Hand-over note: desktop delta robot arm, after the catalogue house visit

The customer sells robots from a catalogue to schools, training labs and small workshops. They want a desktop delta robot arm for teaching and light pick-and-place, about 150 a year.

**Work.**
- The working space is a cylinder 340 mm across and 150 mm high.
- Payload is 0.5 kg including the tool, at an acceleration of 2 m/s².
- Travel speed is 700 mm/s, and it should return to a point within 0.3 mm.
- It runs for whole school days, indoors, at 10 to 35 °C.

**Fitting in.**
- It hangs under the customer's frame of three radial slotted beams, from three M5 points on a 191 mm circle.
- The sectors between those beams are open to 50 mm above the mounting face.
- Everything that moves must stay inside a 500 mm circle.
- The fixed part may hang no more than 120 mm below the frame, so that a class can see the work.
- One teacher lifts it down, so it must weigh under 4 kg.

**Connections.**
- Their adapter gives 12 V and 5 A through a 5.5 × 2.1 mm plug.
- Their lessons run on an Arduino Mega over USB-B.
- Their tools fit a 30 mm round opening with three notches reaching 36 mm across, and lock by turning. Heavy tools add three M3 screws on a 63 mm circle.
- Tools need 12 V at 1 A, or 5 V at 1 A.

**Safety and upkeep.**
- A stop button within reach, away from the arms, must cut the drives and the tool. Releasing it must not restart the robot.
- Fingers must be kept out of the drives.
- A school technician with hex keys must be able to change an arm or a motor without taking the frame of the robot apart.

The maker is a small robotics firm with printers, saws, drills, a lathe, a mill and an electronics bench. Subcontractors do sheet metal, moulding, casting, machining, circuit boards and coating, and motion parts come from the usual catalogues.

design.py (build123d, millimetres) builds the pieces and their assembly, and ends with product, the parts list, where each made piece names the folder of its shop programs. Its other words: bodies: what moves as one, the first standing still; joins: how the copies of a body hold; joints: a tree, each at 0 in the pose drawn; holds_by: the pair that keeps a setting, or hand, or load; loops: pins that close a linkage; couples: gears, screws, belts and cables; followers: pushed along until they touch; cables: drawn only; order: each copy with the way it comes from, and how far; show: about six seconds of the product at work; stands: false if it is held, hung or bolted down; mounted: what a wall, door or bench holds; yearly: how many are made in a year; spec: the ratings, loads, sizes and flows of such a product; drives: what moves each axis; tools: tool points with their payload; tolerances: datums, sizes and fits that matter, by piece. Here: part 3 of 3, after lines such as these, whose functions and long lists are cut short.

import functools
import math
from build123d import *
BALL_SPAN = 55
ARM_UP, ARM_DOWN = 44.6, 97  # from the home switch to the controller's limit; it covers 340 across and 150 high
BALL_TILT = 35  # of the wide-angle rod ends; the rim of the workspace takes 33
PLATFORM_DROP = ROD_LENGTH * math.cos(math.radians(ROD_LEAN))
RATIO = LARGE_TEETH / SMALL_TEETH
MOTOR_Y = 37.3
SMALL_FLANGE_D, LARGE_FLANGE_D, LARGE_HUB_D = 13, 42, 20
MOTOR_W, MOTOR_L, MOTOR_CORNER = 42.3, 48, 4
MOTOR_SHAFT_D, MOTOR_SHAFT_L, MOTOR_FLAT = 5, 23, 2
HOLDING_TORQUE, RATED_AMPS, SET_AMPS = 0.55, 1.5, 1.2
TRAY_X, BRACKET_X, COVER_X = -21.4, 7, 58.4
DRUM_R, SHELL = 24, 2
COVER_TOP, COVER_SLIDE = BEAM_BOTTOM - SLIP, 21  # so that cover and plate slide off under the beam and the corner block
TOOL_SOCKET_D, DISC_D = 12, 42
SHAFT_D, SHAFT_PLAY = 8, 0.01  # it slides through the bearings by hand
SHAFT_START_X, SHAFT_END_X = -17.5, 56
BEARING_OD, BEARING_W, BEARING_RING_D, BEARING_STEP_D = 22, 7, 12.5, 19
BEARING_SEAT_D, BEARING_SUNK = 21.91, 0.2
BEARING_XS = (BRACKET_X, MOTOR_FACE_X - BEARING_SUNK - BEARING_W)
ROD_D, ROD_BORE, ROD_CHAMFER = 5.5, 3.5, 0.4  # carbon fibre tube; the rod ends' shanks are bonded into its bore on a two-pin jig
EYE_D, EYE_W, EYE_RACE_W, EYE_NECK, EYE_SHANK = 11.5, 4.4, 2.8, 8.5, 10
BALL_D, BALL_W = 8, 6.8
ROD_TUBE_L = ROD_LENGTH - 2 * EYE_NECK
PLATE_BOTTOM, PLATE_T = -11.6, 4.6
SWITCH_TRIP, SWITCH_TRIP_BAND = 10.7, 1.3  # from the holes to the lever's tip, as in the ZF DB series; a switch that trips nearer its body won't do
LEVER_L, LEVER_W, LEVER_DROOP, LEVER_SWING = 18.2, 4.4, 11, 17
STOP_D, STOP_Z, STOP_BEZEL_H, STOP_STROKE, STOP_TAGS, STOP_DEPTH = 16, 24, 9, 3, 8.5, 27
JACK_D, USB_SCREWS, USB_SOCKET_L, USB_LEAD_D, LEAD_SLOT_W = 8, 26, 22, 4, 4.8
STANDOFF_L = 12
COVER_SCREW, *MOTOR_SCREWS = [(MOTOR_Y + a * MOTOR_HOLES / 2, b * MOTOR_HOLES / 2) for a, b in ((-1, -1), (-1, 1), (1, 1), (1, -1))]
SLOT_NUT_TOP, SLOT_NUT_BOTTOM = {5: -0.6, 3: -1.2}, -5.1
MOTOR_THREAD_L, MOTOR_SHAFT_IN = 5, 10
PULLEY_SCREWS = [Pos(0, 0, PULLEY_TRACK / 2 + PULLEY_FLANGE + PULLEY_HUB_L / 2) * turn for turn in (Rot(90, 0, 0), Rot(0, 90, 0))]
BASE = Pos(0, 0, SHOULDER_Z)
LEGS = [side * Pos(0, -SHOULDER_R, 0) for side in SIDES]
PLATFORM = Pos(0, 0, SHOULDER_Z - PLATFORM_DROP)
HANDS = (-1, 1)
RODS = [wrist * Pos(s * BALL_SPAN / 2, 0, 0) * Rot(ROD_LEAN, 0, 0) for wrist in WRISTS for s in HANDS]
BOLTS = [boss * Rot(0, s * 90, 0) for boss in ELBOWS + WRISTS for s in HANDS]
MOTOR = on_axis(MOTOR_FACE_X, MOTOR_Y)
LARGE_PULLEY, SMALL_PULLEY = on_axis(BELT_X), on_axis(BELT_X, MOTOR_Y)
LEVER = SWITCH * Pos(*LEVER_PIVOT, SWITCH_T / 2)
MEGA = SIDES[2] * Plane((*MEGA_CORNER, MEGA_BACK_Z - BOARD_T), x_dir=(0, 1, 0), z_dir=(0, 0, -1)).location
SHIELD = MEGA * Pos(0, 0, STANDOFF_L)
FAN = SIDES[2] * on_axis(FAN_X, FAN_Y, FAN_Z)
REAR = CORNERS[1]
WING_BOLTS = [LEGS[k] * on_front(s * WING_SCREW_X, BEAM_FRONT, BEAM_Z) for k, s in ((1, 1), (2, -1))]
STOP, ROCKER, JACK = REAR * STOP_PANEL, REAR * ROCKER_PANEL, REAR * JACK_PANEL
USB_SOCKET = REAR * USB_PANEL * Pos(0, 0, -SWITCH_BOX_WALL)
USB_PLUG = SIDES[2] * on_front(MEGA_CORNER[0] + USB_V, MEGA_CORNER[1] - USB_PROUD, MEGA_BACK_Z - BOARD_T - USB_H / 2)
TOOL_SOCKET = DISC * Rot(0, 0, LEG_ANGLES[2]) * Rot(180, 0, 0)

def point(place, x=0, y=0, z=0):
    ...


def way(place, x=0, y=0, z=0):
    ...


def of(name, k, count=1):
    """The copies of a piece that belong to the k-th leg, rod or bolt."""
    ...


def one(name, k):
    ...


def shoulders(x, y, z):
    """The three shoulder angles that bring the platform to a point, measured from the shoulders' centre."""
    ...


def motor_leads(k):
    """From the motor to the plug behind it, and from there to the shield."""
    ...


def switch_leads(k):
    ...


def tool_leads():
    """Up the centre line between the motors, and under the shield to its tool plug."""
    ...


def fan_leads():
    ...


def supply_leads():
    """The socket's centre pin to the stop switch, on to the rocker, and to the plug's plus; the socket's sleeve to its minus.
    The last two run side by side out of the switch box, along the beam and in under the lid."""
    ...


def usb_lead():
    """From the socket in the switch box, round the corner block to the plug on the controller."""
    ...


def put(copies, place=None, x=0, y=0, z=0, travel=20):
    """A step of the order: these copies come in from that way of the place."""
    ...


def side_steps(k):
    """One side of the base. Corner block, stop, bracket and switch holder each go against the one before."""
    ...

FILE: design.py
def shoulder_steps(k):
    """Arm, motor and belt go into the closed frame, and come out of it the same way."""
    leg = LEGS[k]
    arm = [put(one("Arm hub", k)), put(one("Shoulder shaft", k), leg, x=1, travel=30), put(of("Hub washer", k, 2), leg, z=-1), put(of("Hub screw", k, 2), leg, z=-1),
           put(one("Upper arm", k), leg, y=-1, travel=30), put(one("Elbow block", k), leg, y=-1, travel=30),
           put(of("Arm screw", k, 2), leg, x=-1), put(of("Arm nut", k, 2), leg, x=1, travel=10), put(of("Joint nut", k, 2), leg, z=1, travel=15),
           *(put(n, leg, x=s, travel=12) for n, s in zip(of("Inner spacer", k, 2), HANDS))]
    motor = [put(one("Motor plate", k)), put([one("Stepper motor", k), one("Motor rotor", k)], leg, x=-1, travel=30), put(of("Motor screw", k, 3), leg, x=1)]
    pulleys = [put([one("Large pulley", k), one("Small pulley", k)]),
               *(put(s, leg * place * at, z=1, travel=10) for name, place in (("Small", SMALL_PULLEY), ("Large", LARGE_PULLEY)) for s, at in zip(of(f"{name} pulley screw", k, 2), PULLEY_SCREWS)),
               {"put": [one("Belt", k)], "in_place": "wound"}]
    from_below = lambda group, x: {"put": [f"@{group} {k + 1}"], "path": [way(leg, x=x), way(leg, z=-3 * DRUM_R)]}
    return [{"group": f"arm {k + 1}", "steps": arm}, from_below("arm", BRACKET_X - SHAFT_END_X - 2),
            {"group": f"motor {k + 1}", "steps": motor}, from_below("motor", MOTOR_L + 1), put(of("Plate screw", k, 3), leg, x=1, travel=30),
            put(one("Motor lead plug", k), leg, x=-1, travel=6), put(one("Pulley spacer", k), leg, x=1, travel=25),
            {"group": f"pulleys {k + 1}", "steps": pulleys}, from_below("pulleys", COVER_SLIDE), put(one("Jack screw", k), leg, y=-1, travel=35)]


def assembly_order():
    steps = []
    for k, leg in enumerate(LEGS):
        steps += [{"group": f"side {k + 1}", "steps": side_steps(k)}, put(f"@side {k + 1}", leg if k else None, y=-1, travel=120)]
    steps.append(put([screw for k in range(3) for screw in of("Frame screw", k, 7)[:2]], BASE, z=1, travel=35))
    disc = [put("Socket disc-1"), put("Tool socket-1", TOOL_SOCKET, z=1), put("Tool socket nut-1", TOOL_SOCKET, z=-1, travel=15)]
    box = [put("Switch box-1"), put(["Stop switch-1", "Stop button-1"], STOP, z=1, travel=30), put("Stop switch nut-1", STOP, z=-1, travel=45),
           put("Supply socket-1", JACK, z=1), {"put": ["Socket nut-1"], "path": [way(JACK, z=-11.5), way(REAR, y=35)]}, put("Power switch-1", ROCKER, z=1),
           put("USB socket-1", REAR, y=1, travel=45), put(of("USB socket screw", 0, 2), USB_SOCKET, z=1)]
    steps += [{"group": "disc", "steps": disc}, put("@disc", BASE, z=-1), put(of("Disc screw", 0, 3), BASE, z=-1),
              {"group": "switch box", "steps": box}, put("@switch box", REAR, y=-1, travel=30), *(put(one("Frame screw", 21 + j), at, z=1) for j, at in enumerate(WING_BOLTS)),
              *(step for k in range(3) for step in shoulder_steps(k))]
    shield = [put("Shield-1"), put(of("Pin strip", 0, 4), SHIELD, z=-1),
              put([*of("Brake relay", 0, 3), *of("Motor plug", 0, 3), *of("Switch plug", 0, 3), "Tool plug-1", "Fan plug-1", "Supply terminal-1"], SHIELD, z=1), put(of("Stepper driver", 0, 3), SHIELD, z=1)]
    lid = [put("Lid-1"), put(of("Post insert", 0, 4), MEGA, z=1, travel=25),
           put(of("Fan insert", 0, 2), FAN, z=1), put("Fan-1", BASE, z=-1, travel=45), put(of("Fan screw", 0, 2), FAN, z=1),
           put("Controller-1", MEGA, z=1, travel=25), put(of("Standoff", 0, 4), MEGA, z=1, travel=25),
           {"group": "shield", "steps": shield}, put("@shield", MEGA, z=1), put(of("Shield screw", 0, 4), MEGA, z=1)]
    steps += [{"group": "lid", "steps": lid}, put("@lid", BASE, z=1, travel=50), put(of("Lid screw", 0, 3), BASE, z=1, travel=30), put("USB plug-1", USB_PLUG, z=1, travel=15)]
    bolt = lambda j: [put(one("Outer spacer", j), BOLTS[j], z=1, travel=5), put(one("Joint screw", j), BOLTS[j], z=1, travel=26)]
    for j, at in enumerate(RODS):
        ends = [put([one("Rod end", j + n), one("Ball", j + n)], at, z=s, travel=15) for n, s in ((0, 1), (6, -1))]
        steps += [{"group": f"rod {j + 1}", "steps": [put(one("Rod", j)), *ends]}, put(f"@rod {j + 1}", BASE, z=-1, travel=15), *bolt(j)]
    platform = [put("Platform-1"), put(of("Tool insert", 0, 3), BASE, z=-1), put(of("Joint nut", 1, 6), BASE, z=1, travel=15), *(put(one("Platform spacer", j), at, z=1, travel=6) for j, at in enumerate(BOLTS[6:]))]
    steps += [{"group": "platform", "steps": platform}, put("@platform", BASE, z=-1, travel=30), *(s for j in range(6, 12) for s in bolt(j))]
    # The covers go on last, once the belts are tensioned: up from below, then along the beam
    for k, leg in enumerate(LEGS):
        steps += [{"put": [one("Belt cover", k)], "path": [way(leg, x=COVER_SLIDE), way(leg, z=-2 * DRUM_R)]}, put(one("Cover screw", k), leg, x=1, travel=40)]
    return steps

def made(name, material, finish):
    return {name: {"folder": name.lower().replace(" ", "_"), "material": material, "finish": finish}}


def thread(d, pitch, start, end, male=False):
    return {"male": male, "d": d, "pitch": pitch, "from": list(start), "to": list(end)}


def pulley_threads(bore, hub_d):
    return [thread(3, 0.5, point(at, z=bore / 2), point(at, z=hub_d / 2)) for at in PULLEY_SCREWS]


def ball_joint(j):
    return {"type": "ball", "at": point(BOLTS[j], z=BALL_SPAN / 2), "axis": way(LEGS[j % 6 // 2], x=1)}


BLACK, BLUE, ANODISED, COATED, BRIGHT = "#161616 plastic", "#0638f0 plastic", "black anodised", "#161616 paint", "stainless steel"
MOTOR_NAME = "NEMA 17 stepper motor 42 x 48, 1.8 deg, 0.55 N m, 1.5 A"
PEAK_TORQUE = HOLDING_TORQUE * SET_AMPS / RATED_AMPS * RATIO
ROD_END_NAME = f"wide-angle rod end for delta arms, M3 male, ball {BALL_D} with bore 3, race {EYE_RACE_W} wide, tilts {BALL_TILT} deg each way"
SWITCH_NAME = f"lever microswitch 20 x 10, 5 A, solder tags, straight lever, operating point {SWITCH_TRIP} +-{SWITCH_TRIP_BAND}"
STOP_NAME = "emergency stop switch 16 mm, mushroom 28, latching, twist to release, normally closed, 24 V 5 A"
JOINT_PIECES = ("Joint nut", "Ball", "Outer spacer", "Joint screw")
ARM_PIECES = {"Shoulder shaft": 1, "Bearing inner ring": 2, "Bearing spacer": 1, "Pulley spacer": 1, "Large pulley": 1, "Large pulley screw": 2, "Arm hub": 1,
              "Hub washer": 2, "Hub screw": 2, "Upper arm": 1, "Arm screw": 2, "Arm nut": 2, "Elbow block": 1, "Inner spacer": 2, **dict.fromkeys(JOINT_PIECES, 2)}
PICK, NEXT_PICK, PLACE, LIFTED, LOWERED = (-95, -55), (0, 115), (100, -25), -235, -264

product = {
    "name": "Desktop delta robot",
    "yearly": 150,
    "pieces": {
        **made("Side beam", "aluminium 6063-T6", ANODISED),
        **made("Corner block", "ASA", BLACK),
        **made("Lid", "ASA", BLACK),
        **made("Drive bracket", "ASA", BLACK),
        **made("Motor plate", "mild steel S235", COATED),
        **made("Socket disc", "mild steel S235", COATED),
        **made("Switch box", "ASA", BLACK),
        **made("Bracket stop", "ASA", BLACK),
        **made("Belt cover", "ASA", BLACK),
        **made("Switch holder", "ASA", BLUE),
        **made("Shoulder shaft", "stainless steel 303", BRIGHT),
        **made("Bearing spacer", "stainless steel 303", BRIGHT),
        **made("Pulley spacer", "stainless steel 303", BRIGHT),
        **made("Arm hub", "ASA", BLUE),
        **made("Upper arm", "aluminium 6063-T6", ANODISED),
        **made("Elbow block", "ASA", BLUE),
        **made("Inner spacer", "stainless steel 303", BRIGHT),
        **made("Platform spacer", "stainless steel 303", BRIGHT),
        **made("Outer spacer", "stainless steel 303", BRIGHT),
        **made("Platform", "ASA", BLUE),
        **made("Shield", "FR4", "red plastic"),
        "Stepper motor": {"bought": MOTOR_NAME, "finish": "#1c1c1c paint", "material": "steel", "grams": 240,
                          "threads": [thread(3, 0.5, (y - MOTOR_Y, z, 0), (y - MOTOR_Y, z, -MOTOR_THREAD_L)) for y, z in MOTOR_SCREWS]},
        "Motor rotor": {"bought": MOTOR_NAME, "finish": "steel", "material": "steel", "grams": 80},
        "Small pulley": {"bought": "GT2 pulley, 16 teeth, bore 5, for a belt 12 wide", "finish": "aluminium", "material": "aluminium", "threads": pulley_threads(MOTOR_SHAFT_D, SMALL_FLANGE_D)},
        "Large pulley": {"bought": "GT2 pulley, 60 teeth, bore 8, for a belt 12 wide", "finish": "aluminium", "material": "aluminium", "threads": pulley_threads(SHAFT_D, LARGE_HUB_D)},
        "Belt": {"bought": "GT2 toothed belt, closed, 156 x 12", "finish": "black rubber", "material": "rubber", "grams": 2.5},
        "Bearing outer ring": {"bought": "BEARING 608"},  # shielded
        "Bearing inner ring": {"bought": "BEARING 608"},
        "Rod": {"bought": f"pultruded carbon fibre tube {ROD_D} x {ROD_BORE}, cut to {ROD_TUBE_L:g}", "finish": BLACK, "material": "carbon fibre", "grams": 6.5},
        "Rod end": {"bought": ROD_END_NAME, "finish": "nickel", "material": "steel"},  # the shank's thread only keys the epoxy
        "Ball": {"bought": ROD_END_NAME, "finish": "chrome", "material": "steel"},
        "Home switch": {"bought": SWITCH_NAME, "finish": "black plastic", "material": "PBT", "grams": 1.7},
        "Switch lever": {"bought": SWITCH_NAME, "finish": BRIGHT, "material": "stainless steel", "grams": 0.3},
        "Controller": {"bought": "Arduino Mega 2560 controller board, 7 to 12 V, USB-B", "finish": "#10607a plastic", "material": "FR4", "grams": 37},
        "Stepper driver": {"bought": "DRV8825 stepper driver module 45 V 2.2 A, with heat sink and sockets", "finish": "#4a2a7a plastic", "material": "FR4", "grams": 4},
        "Brake relay": {"bought": "signal relay 12 V, two changeover contacts of 2 A, 15 x 7.5 x 10", "finish": "black plastic", "material": "PBT", "grams": 2},
        "Pin strip": {"bought": "pin header 1 x 8, 2.54", "finish": "black plastic", "material": "PBT", "grams": 0.6},
        "Motor plug": {"bought": "JST XH connector, 4 ways, 3 A, header and keyed plug", "finish": "white plastic", "material": "PA6", "grams": 0.8},
        "Motor lead plug": {"bought": "JST PH wire-to-wire connector, 4 ways, 2 A, keyed", "finish": "white plastic", "material": "PA6", "grams": 0.7},
        "Switch plug": {"bought": "JST XH connector, 2 ways, 3 A, header and keyed plug", "finish": "white plastic", "material": "PA6", "grams": 0.5},
        "Tool plug": {"bought": "JST XH connector, 7 ways, 3 A, header and keyed plug", "finish": "white plastic", "material": "PA6", "grams": 1.2},
        "Fan plug": {"bought": "JST XH connector, 3 ways, 3 A, header and keyed plug", "finish": "white plastic", "material": "PA6", "grams": 0.6},
        "Fan": {"bought": "axial fan 40 x 40 x 10, 12 V 1 W", "finish": "black plastic", "material": "PBT", "grams": 14},
        "Tool socket": {"bought": "GX12 panel socket, 7 pins, 3 A", "finish": "nickel", "material": "brass", "grams": 5,
                        "threads": [thread(TOOL_SOCKET_D, 0.75, (0, 0, 0), (0, 0, -6), male=True)]},
        "Tool socket nut": {"bought": "panel nut M12 x 0.75", "finish": "nickel", "material": "brass", "threads": [thread(TOOL_SOCKET_D, 0.75, (0, 0, 0), (0, 0, 2.5))]},
        "Supply terminal": {"bought": "JST VH connector, 2 ways, 10 A, header and keyed plug", "finish": "white plastic", "material": "PA6", "grams": 1.6},
        "Stop switch": {"bought": STOP_NAME, "finish": "yellow plastic", "material": "PBT", "grams": 11, "threads": [thread(STOP_D, 1, (0, 0, -1.5), (0, 0, -9), male=True)]},
        "Stop button": {"bought": STOP_NAME, "finish": "red plastic", "material": "PBT", "grams": 5},
        "Stop switch nut": {"bought": "panel nut M16 x 1", "finish": "nickel", "material": "brass", "threads": [thread(STOP_D, 1, (0, 0, 0), (0, 0, 3))]},
        "USB socket": {"bought": "USB type B panel socket, moulded on a lead of 0.2 m", "finish": "black plastic", "material": "PVC", "grams": 10,
                       "threads": [thread(3, 0.5, (s * USB_SCREWS / 2, 0, 0), (s * USB_SCREWS / 2, 0, -4)) for s in HANDS]},
        "USB plug": {"bought": "USB type B plug, angled, moulded on the panel socket's lead", "finish": "black plastic", "material": "PVC", "grams": 8},
        "Power switch": {"bought": "SWITCH rocker", "finish": "red plastic"},
        "Supply socket": {"bought": "JACK 5.5x2.1"},
        "Socket nut": {"bought": "ISO4035 M8x1"},
        "Standoff": {"bought": "round standoff M3 x 12, male and female", "finish": "brass", "material": "brass",
                     "threads": [thread(3, 0.5, (0, 0, 0), (0, 0, -5.5), male=True), thread(3, 0.5, (0, 0, STANDOFF_L), (0, 0, STANDOFF_L - 7))]},
        **{f"Slot nut M{d}": {"bought": f"T-slot nut M{d} for slot 6", "finish": "zinc steel", "material": "steel",
                              "threads": [thread(d, pitch, (0, 0, SLOT_NUT_TOP[d]), (0, 0, SLOT_NUT_BOTTOM))]} for d, pitch in ((5, 0.8), (3, 0.5))},
        # No liquid thread lock is used, as it cracks ASA: the hub, joint, motor, plate, jack and pulley screws are bought with a dry polyamide patch (DIN 267-28)
        **{name: {"bought": size, "finish": BRIGHT} for name, size in {
            "Frame screw": "ISO4762 M5x10", "Motor screw": "ISO7380 M3x6", "Cover screw": "ISO4762 M3x25", "Holder screw": "ISO4762 M3x10",
            "Hub screw": "ISO4762 M3x16", "Arm screw": "ISO4762 M3x16", "Joint screw": "ISO4762 M3x25", "Shield screw": "ISO4762 M3x8",
            "Fan screw": "ISO4762 M3x14", "Arm nut": "ISO10511 M3", "Plate screw": "ISO10642 M3x8", "Hub washer": "ISO7089 M3",
            "Joint nut": "ISO4032 M3", "Jack nut": "ISO4032 M3", "Disc screw": "ISO4762 M3x8", "USB socket screw": "ISO7380 M3x6"}.items()},
        **{name: {"bought": size, "finish": "blackened steel"} for name, size in {
            "Lid screw": "ISO4762 M3x8", "Switch screw": "ISO7045 M2x10", "Jack screw": "ISO4026 M3x16",
            "Small pulley screw": "ISO4026 M3x4", "Large pulley screw": "ISO4026 M3x5"}.items()},
        **{name: {"bought": "INSERT M3x4"} for name in ("Lug insert", "Post insert", "Plate insert", "Disc insert", "Fan insert", "Tool insert")},
        "Switch insert": {"bought": "INSERT M2x3"},
        "Lead bush": {"bought": "sleeve grommet for a hole of 4.5", "finish": "black rubber", "material": "rubber"},
    },
    "bodies": {
        "base": [],
        **{f"arm {k + 1}": [c for name, n in ARM_PIECES.items() for c in of(name, k, n)] for k in range(3)},
        **{f"rotor {k + 1}": [one("Motor rotor", k), one("Small pulley", k), *of("Small pulley screw", k, 2)] for k in range(3)},
        **{f"lever {k + 1}": [one("Switch lever", k)] for k in range(3)},
        **{f"rod {j + 1}": [one("Rod", j), one("Rod end", j), one("Rod end", j + 6)] for j in range(6)},
        "stop button": ["Stop button-1"],
        "platform": ["Platform-1", *of("Tool insert", 0, 3), *of("Platform spacer", 0, 6), *(c for name in JOINT_PIECES for c in of(name, 1, 6))],
    },
    "joins": [
        *([one("Bearing outer ring", j), one("Drive bracket", j // 2), "press"] for j in range(6)),
        *([one(a, k), one(b, k), "press"] for k in range(3) for a, b in (("Shoulder shaft", "Arm hub"), ("Elbow block", "Upper arm"), ("Motor lead plug", "Drive bracket"))),
        *([one("Inner spacer", j), one("Elbow block", j // 2), "press"] for j in range(6)),
        *([c, "Platform-1", "press"] for c in of("Platform spacer", 0, 6)),
        # Epoxy joins only what is changed as one spare part: the tube with its hub, and each rod with its ends
        *([one("Arm hub", k), one("Upper arm", k), "glue"] for k in range(3)),
        *([one("Rod end", j), one("Rod", j % 6), "glue"] for j in range(12)),
        # The knurled inserts are melted in
        *([one("Lug insert", k), one("Corner block", k), "press"] for k in range(3)),
        *([one("Switch insert", j), one("Switch holder", j // 2), "press"] for j in range(6)),
        *([c, one("Drive bracket", k), "press"] for k in range(3) for c in (*of("Plate insert", k, 3), one("Disc insert", k))),
        *([c, "Lid-1", "press"] for c in of("Post insert", 0, 4) + of("Fan insert", 0, 2)),
        *([c, "Platform-1", "press"] for c in of("Tool insert", 0, 3)),
        *([one("Lead bush", k), one("Side beam", k), "snap"] for k in range(3)),
        # Only the sockets, headers and relays are soldered; the drivers and plugs, drawn in one with their sockets and headers, pull out
        *([c, "Shield-1", "solder"] for name, n in (("Pin strip", 4), ("Stepper driver", 3), ("Brake relay", 3), ("Motor plug", 3), ("Switch plug", 3), ("Tool plug", 1), ("Fan plug", 1), ("Supply terminal", 1)) for c in of(name, 0, n)),
        ["Power switch-1", "Switch box-1", "snap"],
        ["USB plug-1", "Controller-1", "press"],  # gripped by the socket's springs
    ],
    "joints": [
        # The ranges are those of the working cylinder. The controller moves the three arms together, and keeps the platform inside it.
        *({"name": f"shoulder {k + 1}", "type": "hinge", "on": "base", "moves": f"arm {k + 1}", "at": point(leg), "axis": way(leg, x=1), "range": [-ARM_UP, ARM_DOWN]} for k, leg in enumerate(LEGS)),
        *({"name": f"motor {k + 1}", "type": "hinge", "on": "base", "moves": f"rotor {k + 1}", "at": point(leg * MOTOR), "axis": way(leg, x=1)} for k, leg in enumerate(LEGS)),
        *({"name": f"home {k + 1}", "type": "hinge", "on": "base", "moves": f"lever {k + 1}", "at": point(leg * LEVER), "axis": way(leg * LEVER, z=1), "range": [0, LEVER_SWING]} for k, leg in enumerate(LEGS)),
        {"name": "stop", "type": "slide", "on": "base", "moves": "stop button", "at": point(STOP), "axis": way(STOP, z=-1), "range": [0, STOP_STROKE], "holds_by": ["Stop button-1", "Stop switch-1"]},
        *({"name": f"elbow {j + 1}", "on": f"arm {j // 2 + 1}", "moves": f"rod {j + 1}", **ball_joint(j), "range": [-BALL_TILT, BALL_TILT]} for j in range(6)),
        {"name": "wrist", "on": "rod 1", "moves": "platform", **ball_joint(6), "range": [-BALL_TILT, BALL_TILT]},
    ],
    "loops": [{"between": [f"rod {j + 1}", "platform"], **ball_joint(j + 6)} for j in range(1, 6)],
    "couples": [{"follows": f"motor {k + 1}", "drive": f"shoulder {k + 1}", "between": [one("Small pulley", k), one("Large pulley", k)], "belt": one("Belt", k)} for k in range(3)],
    "followers": [{"joint": f"home {k + 1}", "between": [one("Switch lever", k), one("Upper arm", k)], "toward": -1} for k in range(3)],
    # Peak: the holding torque at the set current, through the belt. Rated: two thirds of it, which 12 V keeps up to this speed.
    # 700 mm/s takes about 360 degrees a second amid the workspace; only toward its edges must the controller slow down.
    "drives": [{"joint": f"shoulder {k + 1}", "by": [one("Stepper motor", k), one("Motor rotor", k)], "rated": round(PEAK_TORQUE * 2 / 3, 2),
                "peak": round(PEAK_TORQUE, 2), "speed": 500, "brake": False} for k in range(3)],
    "tools": [{"on": "Platform-1", "at": point(PLATFORM, z=PLATE_BOTTOM), "payload_kg": 0.5}],
    # 12 V, 5 A from an outside adapter: supply socket, stop switch and power switch (each cuts the drives and the tool), keyed supply plug (18 AWG, plus on pin 1), the shield's fuse.
    # 12 V rail: three DRV8825 drivers set to 1.2 A rms a phase, the fan (0.08 A), the brake relays' coils (about 0.04 A in all), the tool's supply (2 A resettable fuse), and the controller's VIN through a diode.
    # 5 V logic rail, 0.1 A, from the controller's regulator: the drivers' mode pins and the pull-ups. It doesn't leave the lid.
    # Stop latch: a flip-flop on the shield drops when the 12 V rail does, puts the drivers to sleep, holds the tool's output off and tells input D13.
    # The rail's return doesn't set it: only an edge on the enable line does, which the controller gives at the start of homing.
    # Brake relay 1, 2, 3: the latch feeds their coils from the 12 V rail. At rest, each takes its motor off the driver and shorts both windings.
    # Commands: USB socket in the switch box, by a fixed lead and an angled plug to the controller.
    # 5 V tool rail, 1 A, from a short-proof step-down converter on the shield: a servo, or a tool's logic.
    # Motor 1, 2, 3: driver 1, 2, 3, by four 26 AWG leads (black, green; red, blue) through the motor's lead plug to motor plug 1, 2, 3. Their fault pins go to inputs D6, D5, D7.
    # Home switch 1, 2, 3, normally closed: inputs D3, D2, D4, by two leads through the beam to switch plug 1, 2, 3.
    # Fan: two leads to the fan plug; it runs whenever the drives have power.
    # Tool socket: switched 12 V (1 A), the 5 V tool rail, servo pulse and serial line, by seven leads to the tool plug.
    # A tool's own lead goes from that socket in a loop to the underside of arm 1, and is tied along it, to the elbow's tunnel, down a rod and to the platform's tunnel
    "cables": [*(c for k in range(3) for c in motor_leads(k) + switch_leads(k)), *supply_leads(), usb_lead(), *tool_leads(), *fan_leads()],
    "order": assembly_order(),
    "show": [{"move": {f"shoulder {k + 1}": -ARM_UP for k in range(3)}, "seconds": 0.9},
             *({"move": shoulders(*at), "seconds": seconds} for at, seconds in (
                 ((*PICK, LIFTED), 0.7), ((*PICK, LOWERED), 0.4), ((*PICK, LIFTED), 0.4), ((*PLACE, LIFTED), 0.8), ((*PLACE, LOWERED), 0.4),
                 ((*PLACE, LIFTED), 0.4), ((*NEXT_PICK, LIFTED), 0.7), ((*NEXT_PICK, LOWERED), 0.4), ((*NEXT_PICK, LIFTED), 0.4), ((0, 0, -PLATFORM_DROP), 0.6)))],
    # Close bands: the shaft's seats in the bearings, and the bearings' seats in the bracket
    "tolerances": {"Shoulder shaft": {"features": [{"at": [(SHAFT_D - SHAFT_PLAY) / 2, 0, BRACKET_X + BEARING_W / 2], "size": "js6"}]},
                   "Drive bracket": {"features": [{"at": [x, BEARING_SEAT_D / 2, 0], "size": "H7"} for x in (BEARING_XS[0] + BEARING_W - 1, BEARING_XS[1] + 1)]}},
    "stands": False,
    "mounted": of("Corner block", 0, 3),
    "spec": {"grams": 3500, "volts": 12, "watts": 60},
}
